Waterworks and environment offices need to know what lies deep in their reservoirs and lakes. Today a crew rows out, lowers a probe and hauls up water by hand. They need a small autonomous survey boat that follows a planned course, stops over a point, lowers a probe, and comes home with separate water samples from chosen depths.

The buyer is an integrator who fits out each boat for one customer's water, with that customer's probe, radio link and software. Its technicians must reach the electronics and add fittings with hand tools. Two to four people carry the boat from a van to the bank. It works in fresh water, in sun and rain, and often waits moored.

The probe records its own data, weighs 5 kg and hangs from a shackle. The integrator's charger gives 24 V and 20 A.

| Need | Target or limit |
|---|---|
| Volume | 30 boats a year |
| Size, fully fitted | at most 1,900 long, 800 wide, 850 mm high |
| Mass without samples and probe | at most 80 kg |
| Samples | four of 0.5 l, from down to 45 m |
| Time to a full bottle, once at depth | at most 15 min |
| Raising the 5 kg probe from 45 m | at most 4 min |
| Endurance | 6 h at 1 m/s |
| Short runs | 2 m/s |
| Full charge | at most 5 h |
| Mooring or towing pull at the bow | 600 N |
| Hull flooded | stays afloat with the probe |
| Safety | propellers guarded; one button stops propulsion, hoisting and sampling while the radio stays on; hoisting stops when its cover is opened |
| Works cost | 14,000 euros a boat, with at most 15,000 euros of tooling in all |

# The design

**Getting water up from 45 m**

The deep water sets the layout, so I start there. Four samplers on a line would add 2 kg of water, plus their bodies and triggers, to a 5 kg probe. A pump at the bottom needs 45 m of power cable. A hose with the pump on board needs neither: the water outside balances the column inside, so the pump only pays for friction and for about half a metre of lift.

I take 52 m of braided polyurethane hose, 8 mm outside and 5 mm inside. It holds 19.6 mm² × 52 m = 1.0 l. At 0.3 l/min one filling takes 3.4 min, so priming, two rinses and a 0.5 l bottle take about 12 min. Laminar friction in the straight hose is 0.17 bar. Coiled I estimate 0.35 bar, to be tested. The aramid braid also carries the probe, so no second line is needed.

On a 130 mm core, one layer would need 120 turns at 8.3 mm, or about 1 m of drum in an 800 mm boat. Four layers fit between flanges 232 mm apart. They must lie evenly, so a self-reversing screw, belted 1:1 to the drum, moves a carriage 8.3 mm a turn. The flanges stand 14 mm above the outer layer.

Probe and strainer weigh 6.1 kg, or 60 N. At the outer layer's 93 mm radius that is 5.6 N m. The worm gearmotor gives 12 N m at 40 rpm and 25 N m at peak, and its brake holds the load. From 45 m the drum makes about 84 turns at full speed in 2.1 min, then winds the last two metres at a tenth of that speed: 3 min in all. The shaft is 14 mm at the gear. Taken as the 11 mm round inside its keyway, it sees 96 MPa at peak torque. Annealed stainless 316 yields at about 118 MPa in shear, so the keyway's notch and fatigue have still to be worked out. The water leaves through the hollow shaft at the other end and a rotary union.

A well through the hull would load the boat more evenly, but it would pass through the space for batteries and foam. I lead the hose over the stern instead. The carriage wanders 112 mm to each side over a 770 mm run, so the hose leans 8 degrees. The sheave's groove opens 20 degrees a side. Below it a bell-mouthed acetal fairlead lets the hose trail any way, and a switch there stops the drum when the strainer docks.

A snag at full depth is the worst case: 25 N m at the innermost layer's 69 mm pulls 360 N, which could drag the stern under. The driver therefore ends the haul after 0.1 s above rated torque and pays out. The sheave then sees about 410 N, so its arch and cheeks are 4 mm stainless 316.

**One hull, two propellers**

With a 400 mm tunnel, a catamaran 800 mm wide has hulls of 200 mm. The packs would fit, but not a 340 mm electronics tray, and there would be twice the hatches. I choose one hull, 726 mm wide, with the winch over the batteries.

The boat must turn while it stands over a point, where a rudder does nothing. Two thrusters 380 mm apart steer by their difference in thrust. A single propeller with the disc area of two 100 mm ones would be 141 mm across, and there are only 134 mm between the raised counter and the ground.

Each motor gives 1.2 N m at 3,000 rpm, or 377 W, straight to its propeller. At 2 N m peak the 3 mm drive pin carries 200 N a side, 28 MPa. The pod is a turned aluminium tube, dry inside, with two lip seals on the shaft and an O-ring at the nose, so its bearings can be changed. Grilles close both ends of the duct, with gaps of at most 4 mm in front and 6 mm behind. The duct is lifted 7 mm over the motor lead's penetrator as it goes onto the pod, so no ring of the front grille can fit close round the tail. A shoulder on the pod narrows that gap to about 3 mm. Two skegs carry the stern ashore and keep the ducts 14.5 mm off the ground.

Hand-laid glass would mean 60 lay-ups a year. The works cost decides for 5 mm shells formed from ASA sheet, on one mould each. Forming asks for draft and generous radii, and the sheet thins at outside edges. The shells overlap by 13 mm with adhesive 2.5 mm thick and 9 mm high between, which takes up their scatter. Plywood bulkheads and stringers stiffen them.

Thirty boats don't pay for dies either. Brackets, covers and trays are laser-cut and folded, mostly in aluminium 5052; most round parts are turned; the ducts are printed. Only the propellers are cast, in lost wax, because their blades are twisted.

The mooring pull runs mostly across the bow eye's shank: 540 N at about 20 mm is 11 N m. Its 18 mm collar turns this into 1.2 kN of tension. With the direct pull that is about 40 MPa in the M8 thread. Collar and backing plate sit on poured epoxy, because the stem is curved.

**Power, leads and getting at things**

Two packs of 24 V and 38 Ah hold 1.82 kWh. At an estimated 270 W of survey power they last 6.8 h. They are charged in place: 76 Ah at 20 A takes 3.8 h, and somewhat longer with the taper.

Thruster drivers, fuses, autopilot and radio sit on one aluminium tray under a screwed aft deck, which also carries the winch driver, the main switch, the stop button and most aerials. The integrator can drill or replace that flat plate without touching the hull. The stop button opens a contactor ahead of the drives and also cuts the pump; the radio is fed from ahead of that contactor. A coded magnetic switch takes the torque off the drum when the winch cover lifts. Most leads that cross the bulkheads do so in 26 mm holes under the deck, and all that leave the hull do so through glands. Those to the aft deck's switches, socket and aerials have loops, so it can be lifted and unplugged. The winch driver's three plugs come off first.

Frames and foam go into the open hull, and the thrusters are bolted under it. The deck is fitted out on the bench, then bonded on. Batteries, sampler and tray follow through the hatches. The winch is built as a unit and screwed to its base near the end.

**Check against the brief**

- Volume: met by processes that suit 30 a year.
- Size: met. 1,687 mm to the stern radar, 726 mm wide, 741 mm to the cover's hinges.
- Mass: to be tested. My budget is 60 kg, but adding up the pieces gives nearer 68 kg. Both are under 80 kg, though 68 kg is 34 kg each for two people. That is more than the 25 kg usually allowed a person, and three people reach it too when the boat comes home at 76 kg with probe, samples and a full hose. For crews of two or three, every boat therefore needs a bought launching trolley rated for 100 kg and a folding van ramp rated for 200 kg, which add to the cost. Neither is in the model yet, and the buyer must be asked whether wheels may replace carrying. The trolley's padded bunks must lie under the stringers, clear of the echo sounder. The boat is to ride in the van on it, and be launched and landed on it. With a 10 kg trolley, a 2.4 m ramp to a 0.6 m sill takes a pull of 86 kg × 9.81 × 0.25 = 211 N, about 105 N each for two.
- Samples and depth: met. Four 0.5 l bottles, 50 m of usable hose.
- Time to a full bottle: 12 min by calculation; the suction is to be tested.
- Raising the probe: met, 3 min.
- Endurance: 6.8 h by calculation, to be tested. Speed of 2 m/s: to be tested. Both tests need the grilles on, because these cover about a third of the duct's opening at each end and cost some thrust. Six hours allow 303 W, 12% above the estimate.
- Charge: about 4 h, to be tested with the taper.
- Bow pull: not fully shown. The eye's thread sees about 40 MPa against a yield of about 205 MPa, but its preload and the bending of the 6 mm ring have still to be worked out; the bonded skin is to be tested.
- Flooded: to be tested. The 41 l of foam leave an estimated 3 kg to spare, which is thin. I must redo that sum with weighed parts, and add foam if it shrinks.
- Safety: met by stop circuit, cover switch and grilles. Gaps of 9 mm would let through a child's test finger of 8.6 mm, and an open ring in the middle of the rear grille any finger. For slots of up to 4 mm, as in front, ISO 13857 asks for 2 mm to the blades, and there are 12 mm. For slots of up to 6 mm, as behind, it asks for 20 mm, and there are 22 mm. A disc fills the rear grille's middle. Before release both grilles must also pass a test with that finger.
- Cost: not costed. Formed shells, flat-cut parts and bought units serve it, but boat and tooling both need quotes before release.
- Sun, rain and mooring: not shown. ASA weathers well; heat under the deck is to be calculated, sealing and corrosion to be tested.

Some weak spots remain. The boat trims about 3.5 degrees by the stern. Snag protection depends on a driver setting, yet to be proved with a test weight. At the ends of its travel the hose rubs on the carriage's acetal wall: it needs about 22 mm there, so the 19 mm slot must be flared aft. To change a battery, the sampler must first come out.

design.py (build123d, millimetres) builds the pieces and their assembly, and ends with product, the parts list, where each made piece names the folder of its shop programs. Its other words: bodies: what moves as one, the first standing still; joins: how the copies of a body hold; joints: a tree, each at 0 in the pose drawn; holds_by: the pair that keeps a setting, or hand, or load; stops: copies that meet at the end of a range; couples: gears, screws, belts and cables; cables: drawn only; order: each copy with the way it comes from, and how far; show: about six seconds of the product at work; yearly: how many are made in a year; spec: the ratings, loads, sizes and flows of such a product; drives: what moves each axis; tools: tool points with their payload; unit: two parts of one bought reducer or screw. Part 1 of 4:

FILE: design.py
import functools
import math

from build123d import *

# Frame: +x is port, +y runs aft from the stem, z = 0 is the sole of the skegs.

# ---------------------------------------------------------------- hull and deck
SKIN = 5
DECK_Z, LEDGE_Z, SKIRT_Z = 408, 261, 239
UNDER_Z, LIP_Z = 234, 252  # the hull's ledge, and the top of its lip inside the deck's skirt
SKIRT, LIP = ((-0.2, SKIRT_Z - 30), (1, LEDGE_Z)), ((8.5, UNDER_Z), (7.2, LEDGE_Z + 30))  # inset and height at both ends; adhesive fills the 2.5 between them
LIP_R, SPRAY_W, SPRAY_DROP = 9, 20, 3  # the spray flat runs inside the chine
KEEL_Z, COUNTER_Z = 80, 134  # flat of the keel, and the raised flat over the thrusters
COUNTER_Y, RAMP_ANGLE, RAMP_R = 1290, 13, 80
FLOOR_Z, ROOF_Z = KEEL_Z + SKIN, DECK_Z - SKIN
# The lines of the port half, stem to stern: rubbing flange (x, y), height of the knuckle, share of its fall that the
# shoulder has made half way out, foot of the cabin side (x, y, z), deck edge (x, y), flare, chine, flat of the bottom.
LINES = [
    ((0, 0), 275, 0.36, (0, 55, 286), (0, 135), (0, 48, 224), (0, 66, 208), (0, 250)),
    ((48, 19), 275, 0.36, (36, 72, 288), (32, 145), (36, 64, 223), (30, 82, 205), (16, 258)),
    ((130, 80), 276, 0.38, (99, 132, 300), (88, 184), (105, 122, 220), (90, 145, 195), (44, 295)),
    ((200, 153), 279, 0.40, (155, 197, 317), (138, 234), (168, 190, 215), (152, 212, 185), (72, 345)),
    ((260, 235), 286, 0.40, (201, 270, 335), (178, 290), (222, 265, 210), (207, 282, 176), (98, 400)),
    ((318, 350), 309, 0.38, (243, 375, 355), (217, 385), (278, 370, 205), (264, 380, 166), (130, 480)),
    ((352, 545), 326, 0.26, (273, 555, 371), (244, 560), (313, 552, 200), (303, 556, 154), (170, 620)),
    ((363, 790), 335, 0.18, (283, 790, 377), (255, 790), (323, 790, 198), (314, 790, 147), (205, 810)),
    ((363, 1000), 335, 0.17, (282, 1000, 377), (257, 1000), (323, 1000, 200), (314, 1000, 147), (225, 1000)),
    ((359, 1200), 328, 0.16, (277, 1200, 372), (256, 1200), (320, 1200, 205), (311, 1200, 151), (228, 1180)),
    ((347, 1400), 315, 0.15, (264, 1385, 362), (246, 1380), (309, 1395, 212), (301, 1392, 160), (218, 1325)),
    ((332, 1490), 311, 0.15, (250, 1462, 355), (234, 1445), (296, 1478, 215), (289, 1474, 166), (205, 1380)),
    ((309, 1537), 311, 0.15, (230, 1497, 353), (214, 1474), (277, 1514, 216), (271, 1509, 169), (190, 1405)),
    ((262, 1565), 311, 0.20, (197, 1524, 353), (183, 1503), (240, 1534, 216), (236, 1528, 170), (165, 1420)),
    ((150, 1590), 311, 0.25, (116, 1550, 353), (110, 1534), (140, 1556, 216), (138, 1549, 170), (98, 1436)),
    ((0, 1600), 311, 0.25, (0, 1560, 353), (0, 1546), (0, 1565, 216), (0, 1558, 170), (0, 1442)),
]
PANELS = (0, 12, 21, 27, 33, 45, 57, 63, 69, 78, 90)  # where the skin's panels meet, in thirds of a station from the stern
# Scoops in the deck: ends of the back wall, floor height, lean of the back wall, splay of the two end walls.
POCKETS = [((264, 376), (292, 526), 266, 4, (42, 42)), ((297, 1220), (286, 1390), 266, 4, (30, 30))]
NOTCHES = [((232, 430), (240, 472), 372, 18, (25, 25)), ((266, 757), (266, 797), 366, 28, (20, 30)),
           ((270, 1112), (269, 1158), 364, 25, (15, 10)), ((247, 1358), (244, 1396), 371, 12, (25, 20))]
EDGE_R, HOLLOW_R = 10, 10  # outside and hollow edges of the scoops
THICK, THIN = 0.9, 1.1  # share of the wall by which an inside radius differs: the sheet thickens over hollows and thins in edges
LAMP_Y, LAMP_Z, LAMP_TILT, HOOD_R = 105, 345, 4, 44
LAMP = Plane((0, LAMP_Y, LAMP_Z), x_dir=(1, 0, 0), z_dir=(0, -math.cos(math.radians(LAMP_TILT)), math.sin(math.radians(LAMP_TILT))))


@functools.cache
def girth():
    """Distance along the flange, right round from the stern, at every third of a station."""
    plan = [Vector(r[0]) for r in LINES[::-1]] + [Vector(-r[0][0], r[0][1]) for r in LINES[1:]]
    run = [0.0]
    for a, b in zip(plan, plan[1:]):
        run += [run[-1] + (b - a).length * k / 3 for k in (1, 2, 3)]
    return run


def faired(points, step=1):
    """Places and rates of change on the closed fair line through points."""
    line = Edge.make_spline(list(points), periodic=True, parameters=girth()[::step]).geom_adaptor()
    return [Vector(line.Value(u)) for u in girth()[:-1]], [Vector(line.DN(u, 1)) for u in girth()[:-1]]


def crease(half):
    """A line round the whole boat from its port half."""
    return faired([Vector(p) for p in half[::-1]] + [Vector(-p[0], p[1], p[2]) for p in half[1:-1]], 3)[0]


def inboard(inset, heights):
    """A line that follows the flange, inset from it."""
    points = crease([(*r[0], z) for r, z in zip(LINES, heights if isinstance(heights, list) else [heights] * len(LINES))])
    return [p - Vector(-t.Y, t.X).normalized() * inset for p, t in zip(points, faired(points)[1])]


def panel_wire(points):
    rates, at, n = faired(points)[1], girth(), len(points)
    return Wire([Edge.make_spline([points[i % n] for i in range(a, b + 1)], [rates[a], rates[b % n]], parameters=[u - at[a] for u in at[a:b + 1]], scale=False)
                 for a, b in zip(PANELS, PANELS[1:])])


def lofted(creases, radii, wall):
    """The body between creases, each rounded by its radius (negative: hollow), wall inside the outer face."""
    rounds = []
    for k, (points, radius) in enumerate(zip(creases, radii)):
        rows = []
        for i, (p, way) in enumerate(zip(points, faired(points)[1])):
            below = (p - creases[k - 1][i]).cross(way).normalized() if k else Vector(0, 0, -1)
            above = (creases[k + 1][i] - p).cross(way).normalized() if k + 1 < len(creases) else Vector(0, 0, 1)
            mitre = (below + above) / (1 + below.dot(above))
            mid = mitre.normalized()
            fan = (below, (below + mid).normalized(), mid, (above + mid).normalized(), above)
            r = radius - wall * (THICK if radius < 0 else 1)
            rows.append([p - mitre * (wall + r) + n * r for n in fan] if radius else [p - mitre * wall])
        rounds.append([panel_wire(line) for line in zip(*rows)])
    faces = [Face(rounds[0][0]), Face(rounds[-1][-1])]
    faces += [f for wires in rounds if len(wires) > 1 for f in Shell.make_loft(wires).faces()]
    faces += [f for a, b in zip(rounds, rounds[1:]) for f in Shell.make_loft([a[-1], b[0]], ruled=True).faces()]
    return Solid(Shell(faces))


def scoop(a, b, floor, lean, splay, wall):
    """What a pocket or notch takes out of the deck."""
    a, b, up = Vector(*a, floor), Vector(*b, floor), Vector(0, 0, 1)
    along = (b - a).normalized()
    out = Vector(along.Y, -along.X)
    toward = lambda n, other, angle: n * math.cos(math.radians(angle)) + other * math.sin(math.radians(angle))
    block = Solid.make_box(230, (b - a).length + 260, 20 + min(DECK_Z + 8 - floor, 1.4 * (b - a).length), Plane(a - out * 110 - along * 130 - up * 20, x_dir=out, z_dir=up))
    ends = [(a, toward(toward(along, out, splay[0]), up, 5)), (b, toward(toward(-along, out, splay[1]), up, 5))]
    for at, normal in [(a, up), (a, toward(out, up, lean)), *ends]:
        block = block.split(Plane(at - normal * wall, z_dir=normal))
    return block.fillet(HOLLOW_R + THICK * wall, [e for e in block.edges() if min(e.distance_to(a), e.distance_to(b)) < 3 * wall + 1])


def blended(before, after, tools, radius):
    """The body after a cut or union, with the new edges rounded."""
    return after.solid().fillet(radius, new_edges(before, *tools, combined=after))


def lamp_scoop(wall):
    """The hollow in the stem ahead of the lamp."""
    with BuildPart() as p:
        for r, z in ((HOOD_R + 2 + 0.92 * wall, -wall), (HOOD_R + 9 + wall, 90)):
            with BuildSketch(LAMP.offset(z)):
                with BuildLine():
                    arc = CenterArc((0, 0), r, 186, 168)
                    Polyline(arc @ 1, arc @ 1 + (arc % 1) * 80, arc @ 0 - (arc % 0) * 80, arc @ 0)
                make_face()
        loft(ruled=True)
        back = p.faces().sort_by(Axis.Y)[-1]
        fillet(back.edges().sort_by(Axis.Z)[:-1], 8 + wall)
    return p.part


@functools.cache
def deck_body(wall):
    knuckle, foot = inboard(26, [r[1] for r in LINES]), crease([r[3] for r in LINES])
    falls = [p.Z for p in crease([(*r[0], r[2]) for r in LINES])]
    crown = [(a + b) / 2 + Vector(0, 0, (b.Z - a.Z) * (0.5 - f)) for a, b, f in zip(knuckle, foot, falls)]
    creases = [*[inboard(*end) for end in SKIRT], inboard(20, LEDGE_Z), knuckle, crown, foot, crease([(*r[4], DECK_Z) for r in LINES])]
    body = lofted(creases, [0, 9, -10, 12, 20, -12, 13], wall)
    hood = Solid.make_cone(HOOD_R + 4 - wall, HOOD_R - 11 - wall, 120, Plane(LAMP.offset(-45).origin, x_dir=-LAMP.y_dir, z_dir=LAMP.z_dir))
    body = blended(body, body.fuse(hood), [hood], 7 + THICK * wall)
    port = [scoop(*s, wall) for s in POCKETS + NOTCHES]
    cutters = [lamp_scoop(wall), *port, *[s.mirror(Plane.YZ) for s in port]]
    return blended(body, body.cut(*cutters), cutters, EDGE_R - THIN * wall)


@functools.cache
def hull_body(wall):
    keel, chine = crease([(*r[7], KEEL_Z) for r in LINES]), crease([r[6] for r in LINES])
    spray = [c + Vector(k.X - c.X, k.Y - c.Y).normalized() * SPRAY_W - Vector(0, 0, SPRAY_DROP) for k, c in zip(keel, chine)]
    creases = [keel, spray, chine, crease([r[5] for r in LINES]), inboard(27, UNDER_Z), *[inboard(*end) for end in LIP]]
    slope = math.radians(RAMP_ANGLE)
    y, z = COUNTER_Y - wall * math.tan(slope / 2), COUNTER_Z + wall
    with BuildPart() as ramp:
        with BuildSketch(Plane.YZ) as s:
            Polygon((y - 400, 0), (1700, 0), (1700, z), (y, z), (y - 400, z - 400 * math.tan(slope)), align=None)
            fillet(s.vertices().sort_by_distance((y, z, 0))[0], RAMP_R + wall)
        extrude(amount=400, both=True)
    return lofted(creases, [30, -8, 9, -12, -11, LIP_R, 0], wall).cut(ramp.part)


# ---------------------------------------------------------------- sketches and features that many pieces share
UP, DOWN, PORT, STARBOARD, AFT, FORE = (0, 0, 1), (0, 0, -1), (1, 0, 0), (-1, 0, 0), (0, 1, 0), (0, -1, 0)
SIDES = (1, -1)
BASE = (Align.CENTER, Align.CENTER, Align.MIN)
PITCH = {3: 0.5, 4: 0.7, 5: 0.8, 6: 1, 8: 1.25, 12: 1.5, 16: 1.5, 20: 1.5}  # ISO metric; M12 to M20 are the fine gland threads
CLEAR = {3: 3.4, 4: 4.5, 5: 5.5, 6: 6.6, 8: 9, 12: 12.5, 16: 16.5, 20: 20.5}
CLINCH_HOLE = {4: 5.4, 6: 8.7}  # for self-clinching nuts
G_QUARTER, G_PITCH = 13.157, 1.337  # ISO 228 G1/4
EDGE_BREAK = 0.3  # brushed onto the cut edges of the large panels before they are coated


def facing(at, way, across=None):
    """The place at which a piece's +Z looks along way."""
    across = across or {PORT: AFT, STARBOARD: AFT, AFT: STARBOARD}.get(way, PORT)
    return Plane(at, x_dir=across, z_dir=way).location


def polar(radius, angle):
    return radius * math.cos(math.radians(angle)), radius * math.sin(math.radians(angle))


def circle_of(radius, count=4, start=0):
    return [polar(radius, start + 360 * k / count) for k in range(count)]


def mirrored(half):
    return half + [(-p[0], *p[1:]) for p in half[::-1] if p[0]]


def outline(points, plane=Plane.XY):
    """A face through corners (u, v); a third number rounds the corner, or chamfers it if negative."""
    edges, ends = [], []
    for a, b, c in zip(points[-1:] + points[:-1], points, points[1:] + points[:1]):
        corner, size = Vector(b[:2]), b[2] if len(b) > 2 else 0
        back, on = (Vector(a[:2]) - corner).normalized(), (Vector(c[:2]) - corner).normalized()
        half = math.radians(back.get_angle(on)) / 2
        cut = size / math.tan(half) if size > 0 else -size
        ends.append((corner + back * cut, corner + on * cut))
        if size > 0:
            edges.append(Edge.make_three_point_arc(ends[-1][0], corner + (back + on).normalized() * (size / math.sin(half) - size), ends[-1][1]))
        elif size:
            edges.append(Edge.make_line(*ends[-1]))
    edges += [Edge.make_line(a[1], b[0]) for a, b in zip(ends, ends[1:] + ends[:1]) if (a[1] - b[0]).length > 1e-6]
    return plane * Face(Wire.combine(edges)[0])


def half_section(points):
    """Half of a round piece, (radius, z), to be revolved about Z."""
    return outline(points, Plane.XZ)


def folded(line, thickness, radius, plane):
    """The section of a bent sheet: line is one face of it, and the metal lies to its left."""
    points = [Vector(p) for p in line]
    lefts = [Vector(-(b - a).Y, (b - a).X).normalized() for a, b in zip(points, points[1:])]
    near, far = [], []
    for p, a, b in zip(points, lefts[:1] + lefts, lefts + lefts[-1:]):
        turn, q = a.cross(b).Z, p + (a + b) * (thickness / (1 + a.dot(b)))
        radii = (0, 0) if abs(turn) < 1e-9 else (radius + thickness, radius) if turn > 0 else (radius, radius + thickness)
        near.append((p.X, p.Y, radii[0]))
        far.append((q.X, q.Y, radii[1]))
    return outline(near + far[::-1], plane)


def deburred(panel, thickness):
    """The panel with the cut edges of its outline and slots broken."""
    with BuildPart() as p:
        add(panel)
        rim = p.faces().filter_by(GeomType.PLANE).filter_by(lambda f: 2 * f.area / f.outer_wire().length < thickness)
        chamfer(rim.edges().filter_by(GeomType.LINE).filter_by(lambda e: e.length > 2 * thickness), EDGE_BREAK)
    return p.part


def tapped(d, depth):
    """A blind thread down from z = 0, with the tap drill's run-out and point."""
    core, end = (d - PITCH[d]) / 2, depth + 3 * PITCH[d]
    with BuildPart() as p:
        revolve(half_section([(0, 1), (d / 2, 1), (d / 2, -depth), (core, -depth), (core, -end), (0, -end - 0.6 * core)]), Axis.Z)
    return p.part


def make_round(points):
    with BuildPart() as p:
        revolve(half_section(points), Axis.Z)
    return p.part


def make_ring(outer, bore, length, edge=0.0):
    """Washers, spacers, bushes and bearing rings, standing on z = 0."""
    with BuildPart() as p:
        revolve(half_section([(bore / 2, 0), (outer / 2, 0, -edge), (outer / 2, length, -edge), (bore / 2, length)]), Axis.Z)
    return p.part


# ---------------------------------------------------------------- hull, frames and what stands on them
POD_X, POD_Y, POD_Z, POD_R = 190, 1330, 73, 30  # thrusters
POD_BOLTS, POD_LEAD = (-12, 78), 13  # along the pod
SKEG_X, SKEG_T, SKEG_SOLE, SKEG_BOLT_X, SKEG_BOLTS_Y = 110, 4, 40, 24, (1325, 1395, 1465)  # SKEG_BOLT_X: inboard of the web
SKEG_SCREWS = [(s * (SKEG_X - SKEG_BOLT_X), y) for s in SIDES for y in SKEG_BOLTS_Y]
SOUNDER_Y, DRAIN_Y = 700, 990
PLY, BULKHEAD_Y = 10, (770, 1030)
STRINGER_X, STRINGER_T, STRINGER_Z, GIRDER_Z, PILOT_DEPTH = 121, 18, 112, 200, 20
RACK_SCREWS_Y, PACK_SCREWS_Y, TRAY_SCREWS_Y = (570, 715), (815, 995), (1090, 1400)
PACK_Y, PACK, PACK_PLAY = 905, (150, 230, 130), 0.4
PACK_X = (PACK[0] + PACK_PLAY) / 2
PAN_T, MAT_T, MAT_SQUEEZE = 2, 8, 0.5
PACK_Z = STRINGER_Z + PAN_T + MAT_T - MAT_SQUEEZE
STRAP_X, STRAP_W, STRAP_T, STRAP_SCREW_Z, TEE_NUT_D = 45, 30, 4, 106, 7.5
STRAP_Z = PACK_Z + PACK[2]
BILGE_AT, BILGE, BILGE_EARS = (62, 128), (60, 70, 40), (37, 0)  # x and z on the aft bulkhead, at the lowest place of the floating hull
FLOAT, FLOAT_X, BOW_FLOAT_X, FLOAT_Z = (120, 170, 176), 235, 198, 258
CROSS_FLOAT = (320, 110, FLOAT[2])  # one lies across the bow and one across the stern
SEAT_Y, SEAT_Z, SEAT_R = (1414, 1480), 176, 4  # the step of the stringers that the stern one stands on
LIMBER_L, LIMBER_H = 30, 8  # limber holes in the stringers, under the bulkheads
CABLE_HOLES_X, CABLE_HOLE_Z, CABLE_HOLE_D = (-150, 0, 150), 381, 26  # in the bulkheads' beams

FORE_Y, FORE_W, FORE_L, FORE_T = 583, 338, 352, 2  # the fore box over its walls
GASKET_T, GASKET_SQUEEZE, BOX_FLANGE_T = 2, 0.4, 3
SEATED = GASKET_T - GASKET_SQUEEZE
LID_Z, LID_SEAL_T, LID_SQUEEZE = 485, 4, 1.3
FORE_Z, FORE_RIM_Z = DECK_Z + SEATED, LID_Z - FORE_T - LID_SEAL_T + LID_SQUEEZE
FORE_OPENING = (286, 300, 20)
FORE_SCREWS = [(s * 155, y) for s in SIDES for y in (-140, -47, 47, 140)] + [(x, s * 162) for s in SIDES for x in (-55, 55)]
AFT_Y, AFT_PLATE, AFT_OPENING = 1242, (426, 420, 45), (366, 360, 20)
COAMING_T, SPONGE_T, AFT_T = 8, 6, 4
STOP_D, STOP_H = 8, 4  # sleeves in the sponge, which the hatch is screwed down on
AFT_Z = DECK_Z + COAMING_T + STOP_H + AFT_T
AFT_SCREWS = [(s * 198, y) for s in SIDES for y in (-150, -50, 50, 150)] + [(x, s * 195) for s in SIDES for x in (-155, -65, 65, 155)]
HANDLES, HANDLE_PITCH, POCKET_Z = [(299, 457, 10), (312, 1311, -4)], 126, POCKETS[0][2]
HANDLE_PLACES = [Pos(s * x, y, POCKET_Z) * Rot(0, 0, -s * turn) for x, y, turn in HANDLES for s in SIDES]
HANDLE_BOLTS = [at * Pos(0, s * HANDLE_PITCH / 2) for at in HANDLE_PLACES for s in SIDES]
EYE = Pos(0, 36, 280) * Rot(26, 0, 0)
EYE_COLLAR, EYE_RISE, EYE_BED, EYE_HOLE = 18, 1, 10, 14  # the collar lies above the skin's outer face and the backing plate below it
LAMP_R, LAMP_HOLE, LAMP_BOLTS = 36, 49, circle_of(30, 4, 45)
CAMERA_Y, ARCH_Y, ARCH_BOLT_X = 255, 261, 95
DAVIT_BOLTS = [(s * x, y) for s in SIDES for x, y in ((90, 1481), (75, 1508))]
WINCH_BOLTS = [(s * 110, y) for s in SIDES for y in (830, 990)]
DECK_GLANDS = {"radar": (90, 385, 12), "stern": (45, 1505, 12), "sensors": (-45, 1505, 12), "outlet": (187, 945, 12), "bilge": (187, 975, 12),
               "hose": (187, 905, 16), "winch": (228, 850, 16)}


def make_hull():
    with BuildPart() as p:
        add(hull_body(0))
        add(hull_body(SKIN), mode=Mode.SUBTRACT)
        split(bisect_by=Plane.XY.offset(LIP_Z), keep=Keep.BOTTOM)
        add([Solid.make_cylinder(d / 2, 3 * SKIN, Plane((x, y, z - SKIN))) for x, y, z, d in hull_holes()], mode=Mode.SUBTRACT)
    return p.part


def hull_holes():
    """(x, y, outer face, diameter)"""
    holes = [(s * POD_X, POD_Y + v, COUNTER_Z, CLEAR[6]) for s in SIDES for v in POD_BOLTS]
    holes += [(s * POD_X, POD_Y + POD_LEAD, COUNTER_Z, CLEAR[16]) for s in SIDES]
    holes += [(x, y, COUNTER_Z, CLEAR[6]) for x, y in SKEG_SCREWS]
    return holes + [(0, y, KEEL_Z, CLEAR[20]) for y in (SOUNDER_Y, DRAIN_Y)]


def deck_holes():
    """(place on the outer face, diameter)"""
    top = [(x, FORE_Y + y, 5) for x, y in FORE_SCREWS] + [(s * ARCH_BOLT_X, ARCH_Y, 5) for s in SIDES] + [(0, CAMERA_Y, 20)]
    top += [(x, y, 6) for x, y in DAVIT_BOLTS] + [(x, y, 8) for x, y in WINCH_BOLTS]
    holes = [(Pos(x, y, DECK_Z), CLEAR[d]) for x, y, d in [*top, *DECK_GLANDS.values()]] + [(at, CLEAR[6]) for at in HANDLE_BOLTS]
    return holes + [(EYE, EYE_HOLE), (LAMP.location, LAMP_HOLE)] + [(LAMP.location * Pos(b), CLEAR[4]) for b in LAMP_BOLTS]


def make_deck():
    hatches = [Solid.extrude(outline([(sx * w / 2, y + sy * l / 2, r) for sx, sy in ((1, 1), (-1, 1), (-1, -1), (1, -1))], Plane.XY.offset(ROOF_Z - 1)), (0, 0, SKIN + 2))
               for y, (w, l, r) in ((FORE_Y, FORE_OPENING), (AFT_Y, AFT_OPENING))]
    holes = [Solid.make_cylinder(d / 2, SKIN + 3, Plane(at * Pos(0, 0, -SKIN - 2))) for at, d in deck_holes()]
    with BuildPart() as p:
        add(deck_body(0).cut(deck_body(SKIN), *hatches, *holes))
        split(bisect_by=Plane.XY.offset(SKIRT_Z))
    return p.part


def make_seam():
    """The adhesive between the hull's lip and the deck's skirt, which takes up what the two shells stray"""
    def band(side, wall):
        (a, low), (b, high) = side
        return lofted([inboard(wall + a + (b - a) * (z - low) / (high - low), z) for z in (UNDER_Z + LIP_R, LIP_Z)], [0, 0], 0)

    with BuildPart() as p:
        add(band(SKIRT, SKIN))
        add(band(LIP, 0), mode=Mode.SUBTRACT)
    return p.part


SPREADER_T = 5  # the plates that spread the loads of winch, davit and bow eye under the skin


def eye_plate():
    with BuildSketch() as s:
        add(outline(mirrored([(9, -11, 5), (23, 8, 5), (23, 26, 5)])))
        Circle(CLEAR[8] / 2, mode=Mode.SUBTRACT)
    return s.sketch


def make_eye_backing():
    with BuildPart() as p:
        extrude(eye_plate(), SPREADER_T, dir=UP)
    return p.part


def make_eye_bed():
    """Filled epoxy through the wide hole and on both sides of the curved stem: collar and backing plate are clamped hard on it"""
    outside, inside = [Pos(0, 0, rise) * EYE.inverse() * deck_body(wall) for rise, wall in ((BEDDING, 0), (-2 * BEDDING, SKIN))]
    with BuildPart() as pad:
        with Locations((0, 0, -SKIN / 2)):
            Cylinder(EYE_COLLAR / 2, SKIN / 2 + EYE_RISE, align=BASE)
        add(outside, mode=Mode.SUBTRACT)
    with BuildPart() as p:
        extrude(Pos(0, 0, -EYE_BED) * eye_plate(), EYE_BED + SKIN, dir=UP)
        add(inside, mode=Mode.INTERSECT)
        with Locations((0, 0, -EYE_BED)):
            Cylinder(EYE_HOLE / 2 - 0.02, EYE_BED, align=BASE)
        add(pad.part)
        Hole(CLEAR[8] / 2, EYE_BED)
    return p.part


def make_bulkhead(edge, window, holes, d):
    """A frame across the hull, notched over the stringers, with a limber hole and cable holes; its edge leaves room for the adhesive"""
    near, far = STRINGER_X - STRINGER_T / 2 - 0.2, STRINGER_X + STRINGER_T / 2 + 0.2
    foot = [(12, FLOOR_Z + 14, 6), (12, FLOOR_Z), (near, FLOOR_Z), (near, STRINGER_Z), (far, STRINGER_Z), (far, FLOOR_Z)]
    with BuildPart() as p:
        extrude(outline(mirrored(foot + edge)), PLY, dir=UP)
        extrude(outline(mirrored(window)), PLY, dir=UP, mode=Mode.SUBTRACT)
        with Locations(*mirrored([(near + 2, STRINGER_Z - 2, PLY), (far - 2, STRINGER_Z - 2, PLY)])):
            Hole(4, PLY)
        with Locations(*[(x, CABLE_HOLE_Z, PLY) for x in CABLE_HOLES_X]):
            Hole(CABLE_HOLE_D / 2, PLY)
        with Locations(*[(x, z, PLY) for x, z in holes]):
            Hole(d / 2, PLY)
    return p.part


TOPSIDE = [(290, 151), (306, 154), (315, 200), (328, 234), (333, 270), (329, 332)]
STRAP_SCREWS, PILOT = [(s * STRAP_X, STRAP_SCREW_Z) for s in SIDES], 3


def make_fore_bulkhead():
    return make_bulkhead([(190, FLOOR_Z), (203, 90), *TOPSIDE, (310, 357), (264, 357), (255, 371), (238, ROOF_Z)], [(200, 128, 30), (200, 360, 30)], STRAP_SCREWS, TEE_NUT_D)


def make_aft_bulkhead():
    """Two slots under its window take the noses of the battery straps."""
    frame = make_bulkhead([(215, FLOOR_Z), (228, 90), *TOPSIDE, (304, 363), (279, 370), (251, ROOF_Z)], [(190, 272, 30), (190, 360, 30)], ear_places(BILGE_AT, BILGE_EARS), PILOT)
    with BuildPart() as p:
        add(frame)
        with BuildSketch():
            with Locations(*[(s * STRAP_X, STRAP_Z) for s in SIDES]):
                RectangleRounded(STRAP_W + 8, 2 * STRAP_T, 3.5)
        extrude(amount=PLY, mode=Mode.SUBTRACT)
    return p.part


def stringer_pilots():
    return [(y, STRINGER_Z) for y in RACK_SCREWS_Y + PACK_SCREWS_Y] + [(y, GIRDER_Z) for y in TRAY_SCREWS_Y]


def make_stringer():
    """Follows the keel flat, the ramp and the counter; the pan, the rack and the tray are screwed to it, and the side bays drain through it"""
    slope = math.radians(RAMP_ANGLE)
    knee, top = COUNTER_Y - SKIN * math.tan(slope / 2), COUNTER_Z + SKIN
    foot = knee - (top - FLOOR_Z) / math.tan(slope)
    step = BULKHEAD_Y[1] + PLY + 5
    with BuildPart() as p:
        extrude(outline([(540, FLOOR_Z), (foot, FLOOR_Z, 150), (knee, top, RAMP_R + SKIN), (SEAT_Y[1], top), (SEAT_Y[1], SEAT_Z, SEAT_R),
                         (SEAT_Y[0], SEAT_Z, SEAT_R), (SEAT_Y[0], GIRDER_Z, SEAT_R), (step + 20, GIRDER_Z, 10),
                         (step, STRINGER_Z, 4), (540, STRINGER_Z, 10)], Plane.YZ), STRINGER_T / 2, both=True)
        with BuildSketch(Plane.YZ):
            with Locations(*[(y + PLY / 2, FLOOR_Z) for y in BULKHEAD_Y]):
                RectangleRounded(LIMBER_L, 2 * LIMBER_H, 5)
        extrude(amount=STRINGER_T, both=True, mode=Mode.SUBTRACT)
        with Locations(*[(0, y, z) for y, z in stringer_pilots()]):
            add(make_round([(0, 0), (1.5, 0), (1.5, -PILOT_DEPTH), (0, -PILOT_DEPTH - 0.9)]), mode=Mode.SUBTRACT)
    return p.part


def make_float():
    """Closed-cell foam; eight of them and the two cross floats keep the flooded boat afloat with its probe"""
    with BuildPart() as p:
        Box(*FLOAT)
    return p.part


def make_cross_float():
    """The same foam"""
    with BuildPart() as p:
        Box(*CROSS_FLOAT)
    return p.part


SKEG_Z = COUNTER_Z - SEATED


def make_skeg():
    """The starboard one. Ashore the boat stands on the soles of both, with the ducts clear of the ground"""
    web, sole = -SKEG_T / 2, SKEG_T - SKEG_Z
    with BuildPart() as p:
        extrude(folded([(SKEG_BOLT_X + 15, 0), (web, 0), (web, sole), (-SKEG_SOLE, sole)], SKEG_T, 5, Plane.XZ), 95, both=True)
        extrude(outline([(-95, -25), (0, sole + 8), (0, -SKEG_Z), (-95, -SKEG_Z)], Plane.YZ), SKEG_SOLE, both=True, mode=Mode.SUBTRACT)
        fillet(p.edges().filter_by(Axis.Z).group_by(Axis.X)[0], 12)
        with Locations(*[(SKEG_BOLT_X, y - SKEG_BOLTS_Y[1]) for y in SKEG_BOLTS_Y]):
            Hole(CLEAR[6] / 2, SKEG_T)
    return p.part


def make_port_skeg():
    with BuildPart() as p:
        add(mirror(make_skeg(), Plane.YZ, mode=Mode.PRIVATE))
    return p.part


def make_backing_strip(length, width, thickness, holes):
    """A plate behind the skin, or its gasket; holes: (y, diameter)"""
    with BuildPart() as p:
        with BuildSketch():
            RectangleRounded(width, length, 5)
            for y, d in holes:
                with Locations((0, y)):
                    Circle(d / 2, mode=Mode.SUBTRACT)
        extrude(amount=thickness)
    return p.part


BACKING_T, BEDDING = 8, 0.1  # the plates under the deck are bedded in adhesive


def make_handle_backing():
    return make_backing_strip(HANDLE_PITCH + 18, 16, BACKING_T, [(s * HANDLE_PITCH / 2, 6) for s in SIDES])


WINCH_BACKING, DAVIT_BACKING = (WINCH_BOLTS[0][0], 910), (83, 1477)  # the middles of the port plates


def make_winch_backing():
    return make_backing_strip(230, 40, SPREADER_T, [(y - WINCH_BACKING[1], CLEAR[8]) for x, y in WINCH_BOLTS if x > 0])


def make_davit_backing():
    """Turned over for the starboard foot"""
    with BuildPart() as p:
        with BuildSketch():
            RectangleRounded(50, 85, 5)
            with Locations(*[(x - DAVIT_BACKING[0], y - DAVIT_BACKING[1]) for x, y in DAVIT_BOLTS if x > 0]):
                Circle(CLEAR[6] / 2, mode=Mode.SUBTRACT)
        extrude(amount=SPREADER_T / 2, both=True)
    return p.part


def make_skeg_backing(thickness=BACKING_T, hole=6):
    return make_backing_strip(170, 30, thickness, [(y - SKEG_BOLTS_Y[1], hole) for y in SKEG_BOLTS_Y])


def make_skeg_gasket():
    return make_skeg_backing(GASKET_T, CLEAR[6])


POD_MIDDLE = sum(POD_BOLTS) / 2


def make_pod_backing(thickness=BACKING_T, gland=16):
    return make_backing_strip(116, 40, thickness, [(v - POD_MIDDLE, CLEAR[6]) for v in POD_BOLTS] + [(POD_LEAD - POD_MIDDLE, gland)])


def make_pod_gasket():
    return make_pod_backing(GASKET_T, CLEAR[16])


def pack_screws():
    return [(s * STRINGER_X, y - PACK_Y) for s in SIDES for y in PACK_SCREWS_Y]


PAN_HALF, PAN_END, PAN_LIP = PACK_X + PACK[0] / 2 + PACK_PLAY + PAN_T, PACK[1] / 2 + PACK_PLAY + PAN_T, 22


def make_battery_pan():
    """Its four lips locate the packs"""
    with BuildPart() as p:
        for half, other, plane in ((PAN_HALF, PAN_END, Plane.XZ), (PAN_END, PAN_HALF, Plane.YZ)):
            extrude(folded(mirrored([(-half, PAN_LIP), (-half, 0)]), PAN_T, 2, plane), other - 5, both=True)
        with Locations(*pack_screws()):
            Hole(CLEAR[4] / 2, PAN_T)
    return p.part


def make_battery_mat():
    with BuildPart() as p:
        with BuildSketch():
            RectangleRounded(2 * PACK[0] - 4, PACK[1] - 4, 5)
            with Locations(*pack_screws()):
                Circle(6, mode=Mode.SUBTRACT)
        extrude(amount=MAT_T)
    return p.part


def make_strap():
    """Slid aft over a pack until its nose is in the aft bulkhead, and screwed to the fore one by hand"""
    screw = STRAP_SCREW_Z - STRAP_Z
    with BuildPart() as p:
        extrude(folded([(0, screw - 12), (0, 0), (BULKHEAD_Y[1] + PLY + 4 - BULKHEAD_Y[0], 0)], STRAP_T, 5, Plane.YZ), STRAP_W / 2, both=True)
        chamfer(p.edges().filter_by(Axis.Z).group_by(Axis.Y)[-1], 4)
        with Locations(facing((0, 0, screw), AFT)):
            Hole(CLEAR[6] / 2, STRAP_T)
    return p.part


RACK_Y, RACK_L, RACK_H, RACK_HALF = 610, 240, 100, 108
RACK_Z = STRINGER_Z + RACK_H
BOTTLES, BOTTLE_D, BOTTLE_H = [(s * 45, y) for y in (537, 622) for s in SIDES], 75, 185
PUMP_AT, VALVES_AT, PUMP_EARS, VALVE_EARS = (48, 697), (-52, 697), (0, 27), (40, 0)
METER_AT, OVERFLOW_AT, SLIM, SLIM_EARS = (94, 580), (-94, 580), (18, 70, 30), (0, 42)  # flow meter and overflow manifold


def ear_places(at, ears):
    return [(at[0] + s * ears[0], at[1] + s * ears[1]) for s in SIDES]


def rack_threads():
    units = (PUMP_AT, PUMP_EARS), (VALVES_AT, VALVE_EARS), (METER_AT, SLIM_EARS), (OVERFLOW_AT, SLIM_EARS)
    return [(x, y - RACK_Y) for at, ears in units for x, y in ear_places(at, ears)]


def make_bottle_rack():
    with BuildPart() as p:
        hat = [(-RACK_HALF - 24, 0), (-RACK_HALF + PAN_T, 0), (-RACK_HALF + PAN_T, RACK_H - PAN_T)]
        extrude(folded(mirrored(hat), PAN_T, 2, Plane.XZ), RACK_L / 2 + 4, both=True)
        with Locations(*[(x, y - RACK_Y, RACK_H) for x, y in BOTTLES]):
            Hole(BOTTLE_D / 2 + 0.5, PAN_T)
        with Locations(*[(x, y, RACK_H) for x, y in rack_threads()]):
            Hole(CLINCH_HOLE[4] / 2, PAN_T)
        with Locations(*[(s * STRINGER_X, y - RACK_Y) for s in SIDES for y in RACK_SCREWS_Y]):
            Hole(CLEAR[4] / 2, PAN_T)
    return p.part


TRAY_T, PAD_T, TRAY_Y = 3, 4, 1242
TRAY_Z = GIRDER_Z + PAD_T + TRAY_T
# Bought units on the tray: place, size, and the offset of their two ears
MODULES = {"Thruster driver": ([(s * 135, 1310) for s in SIDES], (45, 95, 26), (0, 54)),
           "Contactor": ([(130, 1170)], (46, 46, 60), (0, 30)),
           "Main fuse": ([(62, 1125)], (30, 64, 28), (0, 39)),
           "Bus bar": ([(5, 1125)], (30, 70, 22), (0, 42)),
           "Fuse block": ([(-54, 1135)], (60, 90, 34), (0, 52)),
           "Charge diode": ([(88, 1290)], (30, 50, 20), (0, 32)),
           "Autopilot": ([(-125, 1170)], (56, 84, 24), (0, 49)),
           "Radio": ([(0, 1368)], (100, 66, 30), (57, 0))}
BOARD_AT, BOARD, BOARD_HOLES, STANDOFF = (0, 1250), (130, 70, 1.6), (120, 60), 10
BOARD_Z = TRAY_Z - TRAY_T + STANDOFF
PLUGS = {"supply": (42, -27), "pump": (18, -27), "valves": (-18, -27), "lamp": (-42, -27), "autopilot": (-42, 27), "radio": (-18, 27), "stop": (18, 27), "coil": (42, 27),
         "flow": (-58, -4), "bilge": (-58, -17)}


def tray_threads():
    return [(x, y - TRAY_Y) for places, _, ears in MODULES.values() for at in places for x, y in ear_places(at, ears)]


def board_posts():
    return [(BOARD_AT[0] + a * BOARD_HOLES[0] / 2, BOARD_AT[1] + b * BOARD_HOLES[1] / 2) for a in (1, 0, -1) for b in SIDES]


def make_electronics_tray():
    """Also the heat sink of the thruster drivers"""
    with BuildPart() as p:
        with BuildSketch():
            RectangleRounded(340, 340, 15)
            with Locations(*tray_threads()):
                Circle(CLINCH_HOLE[4] / 2, mode=Mode.SUBTRACT)
            with Locations(*[(x, y - TRAY_Y) for x, y in board_posts()]):
                Circle(2.1, mode=Mode.SUBTRACT)
            with Locations(*[(s * STRINGER_X, y - TRAY_Y) for s in SIDES for y in TRAY_SCREWS_Y]):
                Circle(CLEAR[4] / 2, mode=Mode.SUBTRACT)
        extrude(amount=TRAY_T)
    return p.part


def make_tray_pad():
    return make_ring(18, 5, PAD_T)


def make_control_board():
    with BuildPart() as p:
        with BuildSketch():
            Rectangle(*BOARD[:2])
            with GridLocations(BOARD_HOLES[0] / 2, BOARD_HOLES[1], 3, 2):
                Circle(1.6, mode=Mode.SUBTRACT)
        extrude(amount=BOARD[2])
    return p.part


# ---------------------------------------------------------------- thrusters (along Z, aft; +Y is up)
STATOR_D, STATOR_L, STATOR_V, POD_L = 52, 45, 19, 107
POD_BEARINGS, HUB_V, HUB_L, PIN_V = (1, 67), 109, 26, 112
PROP_R, PROP_PITCH, HUB_R = 50, 100, 15
SPOT_D, SPOT_DEPTH = 18, 1  # the seat of the propeller's washer
THREAD_V, SHAFT_V = 132, 148
POD_THREAD, POD_TAPER, POD_SEAT, POD_BORE = 15, 88, 11.01, 17  # POD_SEAT: radius, 22 H7
SEALS_V, SEAL_W = (92, 99), 7  # two lip seals DIN 3760 10 x 22 x 7, with grease between them
NOSE_V, JOINT_V, MOUTH_R = -46, -20, 27  # the mouth is wider than the O-ring, which passes the screw holes untouched
GROOVE_V, GROOVE_W, GROOVE_R = 1, 2.65, 24.45  # for an O-ring 48 x 2
NOSE_SCREWS = [Rot(0, 0, s * 120) * facing((0, POD_R, POD_BOLTS[0]), AFT) for s in SIDES]
PENETRATOR_D, DUCT_V, GRILLE_T = 10, (100, 156), 2
GRILLE_R, FRONT_RINGS, REAR_RINGS = 59.5, (49, 43, 37, 31), (45, 37, 29, 21, 13)  # the rings leave gaps of 4 in front and 6 behind
SHOULDER_V = DUCT_V[0] - GRILLE_T - 1  # the pod's tail steps down just ahead of the front grille, and so closes its middle
GRILLE_SCREWS, GRILLE_PILOT = circle_of(GRILLE_R, 4, 45), 3.6


def make_pod_housing():
    """Dry inside: lip seals in the tail, an O-ring on the nose and a potted penetrator for the lead."""
    seat, stator, end = POD_BEARINGS[1] + 6.2, STATOR_D / 2 + 0.025, STATOR_V + STATOR_L
    with BuildPart() as p:
        revolve(half_section([(MOUTH_R + 0.05, JOINT_V, -0.5), (POD_R, JOINT_V, -0.5), (POD_R, POD_TAPER), (27, SHOULDER_V), (22, SHOULDER_V), (16, POD_L), (POD_SEAT, POD_L, -0.8), (POD_SEAT, SEALS_V[0]),
                              (POD_BORE / 2, SEALS_V[0]), (POD_BORE / 2, seat), (POD_SEAT, seat), (POD_SEAT, end + 2, -0.5), (23, end + 2), (23, end), (stator, end),
                              (stator, -1), (MOUTH_R + 0.05, -4)]), Axis.Z)
        with Locations(facing((0, POD_R, POD_BOLTS[1]), AFT)):
            add(tapped(6, POD_THREAD), mode=Mode.SUBTRACT)
        for v, d in ((POD_BOLTS[0], CLEAR[6]), (POD_LEAD, PENETRATOR_D + 0.1)):
            with Locations(facing((0, POD_R, v), AFT)):
                Hole(d / 2, 8)
        with Locations(*NOSE_SCREWS):
            CounterSinkHole(CLEAR[4] / 2, 4.5, 8, 90)
    return p.part


def make_pod_nose():
    """Held by two screws and the front pod bolt; the rotor and both bearings come out behind it."""
    spigot = STATOR_D / 2
    groove = [(spigot, GROOVE_V), (GROOVE_R, GROOVE_V), (GROOVE_R, GROOVE_V + GROOVE_W), (spigot, GROOVE_V + GROOVE_W)]
    with BuildPart() as p:
        revolve(half_section([(0, NOSE_V), (10, NOSE_V, 12), (POD_R, NOSE_V + 13, 14), (POD_R, JOINT_V, -0.5), (MOUTH_R, JOINT_V), (MOUTH_R, -5, -0.5), (spigot, -5),
                              (spigot, 7, -0.5), (POD_SEAT, 7, -0.5), (POD_SEAT, POD_BEARINGS[0]), (8.5, POD_BEARINGS[0]), (8.5, -1), (0, -1)]), Axis.Z)
        revolve(half_section(groove), Axis.Z, mode=Mode.SUBTRACT)
        with Locations(facing((0, POD_R, POD_BOLTS[0]), AFT)):
            add(tapped(6, POD_THREAD), mode=Mode.SUBTRACT)
        with Locations(*NOSE_SCREWS):
            add(tapped(4, POD_THREAD), mode=Mode.SUBTRACT)
    return p.part


def make_propeller_shaft():
    """Behind the rear bearing's seat it is 10 h11 for the lip seals; its end is threaded M8 for the propeller's lock nut."""
    front, rear = POD_BEARINGS[0] + 6, POD_BEARINGS[1]
    with BuildPart() as p:
        revolve(half_section([(0, 1), (5, 1, -0.5), (5, front), (6, front, -0.3), (6, rear, -0.3), (5, rear), (5, rear + 7), (4.98, rear + 8),
                              (4.98, THREAD_V, -0.3), (4, THREAD_V), (4, SHAFT_V, -0.8), (0, SHAFT_V)]), Axis.Z)
        with Locations(facing((0, 0, PIN_V), PORT)):
            Hole(1.5, 6)
    return p.part


def make_duct():
    """Nozzle, pylon and saddle in one, with four ribs for the grilles' screws."""
    top, bore, (front, rear) = COUNTER_Z - POD_Z, PROP_R + 1.5, DUCT_V
    with BuildPart() as p:
        extrude(outline([(-11, -26, 10.5), (11, -26, 10.5), (11, 115, 60), (4, rear), (-4, rear), (-11, 115, 60)], Plane.XZ.offset(-top)), top - 20, dir=FORE)
        revolve(half_section([(0, -30), (POD_R, -30), (POD_R, POD_TAPER - 3), (bore, front - GRILLE_T - 0.5), (bore, rear + 4), (0, rear + 4)]), Axis.Z, mode=Mode.SUBTRACT)
        revolve(half_section([(bore - 0.2, rear), (bore + 4, rear), (bore + 7, 122, 100), (bore + 7, front, 2), (bore + 2, front, 2), (bore - 0.2, 116, 40)]), Axis.Z)
        with Locations(*[(x, y, front) for x, y in GRILLE_SCREWS]):
            Cylinder(5.5, rear - front, align=BASE)
            Cylinder(GRILLE_PILOT / 2, rear - front, align=BASE, mode=Mode.SUBTRACT)
        for v, d in ((POD_BOLTS[0], CLEAR[6]), (POD_BOLTS[1], CLEAR[6]), (POD_LEAD, PENETRATOR_D + 1)):
            with Locations(facing((0, top, v), AFT)):
                Hole(d / 2, top - 20)
    return p.part


def make_grille(rings=REAR_RINGS):
    """Keeps fingers and the hose out of the propeller. A ring behind the hub is a full disc."""
    with BuildPart() as p:
        with BuildSketch():
            for r in rings:
                Circle(r + 1)
                if r > HUB_R:
                    Circle(r - 1, mode=Mode.SUBTRACT)
            with PolarLocations((GRILLE_R + rings[-1]) / 2, 4, 45):
                Rectangle(GRILLE_R - rings[-1], 4)
            with Locations(*GRILLE_SCREWS):
                Circle(5.5)
                Circle(CLEAR[4] / 2, mode=Mode.SUBTRACT)
        extrude(amount=GRILLE_T)
    return p.part


def make_front_grille():
    """The pod's shoulder fills its middle."""
    return make_grille(FRONT_RINGS)


BLADE, BLADE_EDGE, BLADE_V = ((11, 26, 5), (24, 36, 4), (38, 44, 3), (PROP_R + 2, 40, 2.2)), 1, HUB_V + 14  # sections: radius, chord, thickness
BLADES = [Rot(0, 0, 30 + 120 * k) for k in range(3)]


def blade_sections():
    """The plane of each section, the ends of its flat face, which looks aft, and the three points that shape its round back."""
    for r, chord, thick in BLADE:
        angle = math.atan(PROP_PITCH / (2 * math.pi * r))
        end, edge = Vector(polar(chord / 2, math.degrees(angle))), Vector(0, BLADE_EDGE)
        yield Plane((r, 0, BLADE_V), x_dir=AFT, z_dir=PORT), (-end, end), (-end - edge, edge - Vector(0, 2 * thick / math.cos(angle)), end - edge)


def propeller_hub(bore=10):
    """A slot takes the drive pin."""
    with BuildPart() as p:
        revolve(half_section([(bore / 2, HUB_V), (HUB_R, HUB_V, -0.5), (HUB_R, HUB_V + HUB_L, -0.5), (bore / 2, HUB_V + HUB_L)]), Axis.Z)
        with Locations((0, 0, HUB_V)):
            Box(22, 3.3, 2 * (PIN_V + 1.5 - HUB_V), mode=Mode.SUBTRACT)
    return p.part


def make_propeller():
    """An investment casting with three cambered blades of constant pitch."""
    with BuildPart() as blade:
        for plane, face, back in blade_sections():
            with BuildSketch(plane):
                with BuildLine():
                    Bezier(*back)
                    Polyline(back[2], face[1], face[0], back[0])
                make_face()
        loft()
        Cylinder(PROP_R, 400, rotation=(0, 0, 180), mode=Mode.INTERSECT)
    with BuildPart() as p:
        add(propeller_hub())
        with Locations(*BLADES):
            add(blade.part)
        with Locations((0, 0, HUB_V + HUB_L)):
            Hole(SPOT_D / 2, SPOT_DEPTH)
    return p.part


def make_left_propeller():
    with BuildPart() as p:
        add(mirror(make_propeller(), Plane.XZ, mode=Mode.PRIVATE))
    return p.part


# ---------------------------------------------------------------- bow: lamp, radar arch, fore box
def make_lamp_body():
    with BuildPart() as p:
        revolve(half_section([(0, -22), (24, -22, -1), (24, 0), (LAMP_R, 0, -0.3), (LAMP_R, 3, -0.3), (22, 3), (22, 1.5), (18, 1.5, -0.3), (18, -10), (0, -10)]), Axis.Z)
        Hole(2.5, 30)
        with Locations(*LAMP_BOLTS):
            Hole(CLEAR[4] / 2, 4)
    return p.part


BEZEL_T, WINDOW_D, WINDOW_T = 5, 48, 3


def make_lamp_bezel():
    with BuildPart() as p:
        revolve(half_section([(WINDOW_D / 2 + 0.2, 0), (LAMP_R, 0, -0.3), (LAMP_R, BEZEL_T, -1), (19, BEZEL_T, -1), (19, WINDOW_T), (WINDOW_D / 2 + 0.2, WINDOW_T)]), Axis.Z)
        with Locations(*[(x, y, BEZEL_T) for x, y in LAMP_BOLTS]):
            CounterSinkHole(CLEAR[4] / 2, 4.5, BEZEL_T, 90)
    return p.part


def make_lamp_window():
    with BuildPart() as p:
        Cylinder(WINDOW_D / 2, WINDOW_T, align=BASE)
    return p.part


def make_lamp_ring(radius=34, thickness=BACKING_T, hole=4):
    """Takes the lamp's screws behind the skin"""
    with BuildPart() as p:
        with BuildSketch():
            Circle(radius)
            Circle(LAMP_HOLE / 2, mode=Mode.SUBTRACT)
            with Locations(*LAMP_BOLTS):
                Circle(hole / 2, mode=Mode.SUBTRACT)
        extrude(amount=thickness)
    return p.part


def make_lamp_gasket():
    return make_lamp_ring(LAMP_R, GASKET_T, CLEAR[4])


CAMERA_PAD, PAD_SQUEEZE = 3, 0.5


def make_camera_pad():
    return make_ring(106, 21, CAMERA_PAD)


ARCH_T, ARCH_H, ARCH_W, ARCH_TAB = 4, 75, 26, -25
RADAR, RADAR_SCREWS = (54, 20, 48), 14
BOW_RADAR_Z = DECK_Z + 104


def make_radar_arch():
    with BuildPart() as p:
        extrude(folded(mirrored([(-108, 0), (-77, 0), (-44, ARCH_H - ARCH_T)]), ARCH_T, 5, Plane.XZ), ARCH_W / 2, both=True)
        extrude(folded([(ARCH_TAB, 124), (ARCH_TAB, ARCH_H - ARCH_T), (0, ARCH_H - ARCH_T)], ARCH_T, 5, Plane.YZ), 25, both=True)
        with Locations(*[(s * ARCH_BOLT_X, 0) for s in SIDES]):
            Hole(CLEAR[5] / 2, ARCH_T)
        with Locations(*[facing((s * RADAR_SCREWS, ARCH_TAB, BOW_RADAR_Z - DECK_Z), FORE) for s in SIDES]):
            Hole(CLEAR[4] / 2, ARCH_T)
    return p.part


HINGE_RISE, HINGE_T, HINGE_HOLES = 3, 1.5, [(s * 12, 15) for s in SIDES]
LID_HINGE_X, LID_AXIS = 100, (FORE_Y + FORE_L / 2 + HINGE_RISE, LID_Z + HINGE_RISE)
LATCH_RIVETS_Z, KEEPER_RIVETS, KEEPER_Z = (448, 457), 10, 473
LID_GAP, LID_SKIRT = 2, 18
PUCK_Y = 552
RIVET_HOLE = {3: 3.1, 4: 4.1}


def corner_laps(w, ends, thickness, flat, low, high):
    """Carries the walls of a folded tray on past their bends, until they meet in the corners."""
    span = lambda a, b: Solid.make_box(*[abs(q - p) for p, q in zip(a, b)], Plane([min(p, q) for p, q in zip(a, b)]))
    laps = []
    for s in SIDES:
        for l in ends:
            e = math.copysign(1, l)
            laps += [span((s * (w - flat), l, low), (s * w, l - e * thickness, high)), span((s * w, l - e * flat, low), (s * (w - thickness), l - e * (thickness + 0.5), high))]
    return laps


WALL_Z = FORE_Z + BOX_FLANGE_T


def make_box_wall(holes, d):
    """Half of the fore box: an end wall on z = 0 and one side, standing along +Y; holes: (x, height)."""
    w = FORE_W / 2
    with BuildPart() as p:
        extrude(folded([(-w, FORE_L - FORE_T), (-w, 0), (w, 0)], FORE_T, FORE_T, Plane.XZ), FORE_RIM_Z - WALL_Z, dir=AFT)
        with Locations(*[(x, z - WALL_Z) for x, z in holes]):
            Hole(d / 2, FORE_T)
    return p.part


def make_box_front():
    return make_box_wall([(0, z) for z in LATCH_RIVETS_Z], RIVET_HOLE[3])


def make_box_rear():
    return make_box_wall([(s * LID_HINGE_X + u, LID_AXIS[1] - v) for s in SIDES for u, v in HINGE_HOLES], RIVET_HOLE[4])


def make_frame(outer, inner, thickness, holes=(), hole=6):
    with BuildPart() as p:
        with BuildSketch():
            RectangleRounded(*outer)
            RectangleRounded(*inner, mode=Mode.SUBTRACT)
            if holes:
                with Locations(*holes):
                    Circle(hole / 2, mode=Mode.SUBTRACT)
        extrude(amount=thickness)
    return p.part


def make_box_flange():
    """The walls are welded to it"""
    return make_frame((FORE_W, FORE_L, 1), FORE_OPENING, BOX_FLANGE_T, FORE_SCREWS, CLEAR[5])


def make_box_gasket():
    return make_frame((FORE_W, FORE_L, 2 * FORE_T), FORE_OPENING, GASKET_T, FORE_SCREWS, CLEAR[5])

def make_lid_seal():
    return make_frame((FORE_W, FORE_L, 2), (FORE_W - 12, FORE_L - 12, 2), LID_SEAL_T)


def fore_lid_panel():
    w, l, flat = FORE_W / 2 + LID_GAP + FORE_T, FORE_L / 2 + LID_GAP + FORE_T, 2 * FORE_T + 0.5
    with BuildPart() as p:
        extrude(folded([(w, -LID_SKIRT), (w, 0), (-w, 0), (-w, -LID_SKIRT)], FORE_T, 2, Plane.XZ.offset(-FORE_L / 2)), FORE_L / 2 + l - flat, dir=FORE)
        extrude(folded([(0, 0), (-l, 0), (-l, -LID_SKIRT)], FORE_T, 2, Plane.YZ), w - flat, both=True)
        add(corner_laps(w, [-l], FORE_T, flat, -flat - FORE_T / 2, -LID_SKIRT))
        with Locations((0, PUCK_Y - FORE_Y)):
            Hole(CLEAR[12] / 2, FORE_T)
        with Locations(*[(s * LID_HINGE_X + u, LID_AXIS[0] - v - FORE_Y) for s in SIDES for u, v in HINGE_HOLES]):
            Hole(RIVET_HOLE[4] / 2, FORE_T)
        with Locations(*[facing((s * KEEPER_RIVETS, -l, KEEPER_Z - LID_Z), FORE) for s in SIDES]):
            Hole(RIVET_HOLE[3] / 2, FORE_T)
    return p.part


def make_fore_lid():
    return deburred(fore_lid_panel(), FORE_T)


# ---------------------------------------------------------------- aft deck and stern
DRIVER_AT, DRIVER, DRIVER_EARS = (0, 1145), (90, 150, 28), (52, 55)
SOCKETS = {"cover": -32, "supply": 0, "motor": 32}  # along the driver's starboard side
# Fittings through the aft deck: x, y, thread
AFT_FITTINGS = {"Main switch": [(130, 1215, 20)], "Stop button": [(160, 1262, 16)], "Charge socket": [(160, 1305, 20)],
                "Radio aerial": [(160, 1090, 12)], "Stub aerial": [(98, 1398, 12), (145, 1398, 12)], "Satellite antenna": [(0, 1388, 12)],
                "Signal gland": [(-75, 1228, 12)], "Sensor gland": [(-75, 1256, 12)], "Breather": [(-150, 1230, 20)]}


def driver_studs():
    return [(DRIVER_AT[0] + a * DRIVER_EARS[0], DRIVER_AT[1] + b * DRIVER_EARS[1]) for a in SIDES for b in SIDES]


def make_coaming():
    return make_frame(AFT_PLATE, AFT_OPENING, COAMING_T, AFT_SCREWS)


def make_aft_gasket():
    return make_frame(AFT_PLATE, AFT_OPENING, SPONGE_T, AFT_SCREWS, STOP_D + 0.5)


def aft_deck_panel():
    with BuildPart() as p:
        with BuildSketch():
            RectangleRounded(*AFT_PLATE)
            with Locations(*AFT_SCREWS):
                Circle(CLEAR[5] / 2, mode=Mode.SUBTRACT)
            with Locations(*[(x, y - AFT_Y) for x, y in driver_studs()]):
                Circle(2, mode=Mode.SUBTRACT)
            for x, y, d in sum(AFT_FITTINGS.values(), []):
                with Locations((x, y - AFT_Y)):
                    Circle(CLEAR[d] / 2, mode=Mode.SUBTRACT)
        extrude(amount=AFT_T)
    return p.part


def make_aft_deck():
    return deburred(aft_deck_panel(), AFT_T)


HOSE_D, SHEAVE_R, SHEAVE_W, GROOVE_ANGLE = 8, 24, 18, 40  # SHEAVE_R: to the middle of the hose
SHEAVE_Y, SHEAVE_Z, BUSH_BORE = 1626, 428, 6.2
DAVIT_T, DAVIT_R, DAVIT_H, DAVIT_END = 4, 5, 74, 1667
DAVIT_FOOT, DAVIT_HEEL, DAVIT_TOP = (1471, 1522), (1490, 1522), (1586, 1618)  # the y that each covers
CHEEK_GAP, CHEEK_SCREW_X = 9.5, 26
CHEEK_SCREWS = [(s * CHEEK_SCREW_X, y) for s in SIDES for y in (SHEAVE_Y - 9, SHEAVE_Y + 9)]
FALL_Y = SHEAVE_Y + SHEAVE_R  # where the hose hangs
FAIRLEAD_Z, FAIRLEAD_D, FAIRLEAD_H, THROAT_D, BELL_R, FAIRLEAD_GRIP = 392, 64, 46, 14, 20, 20
SENSOR_D, SENSOR_PITCH, SENSOR_L = 8, 1, 40  # inductive switches M8 x 1
DOCK_DROP, COUNT_R, COUNT_PIN, COUNT_HOLE = 18, 14.5, (6, 16), 5.93  # the docking switch under the fairlead's top; the line counter's pins in the sheave
COUNT_SINK = 0.2  # the pins' ends lie this far under the face that the line counter looks at
DOCK_REACH, COUNT_REACH = (FAIRLEAD_D - THROAT_D) / 2 - 0.5, DAVIT_T - 0.2
STERN_RADAR_Z = DECK_Z + 42
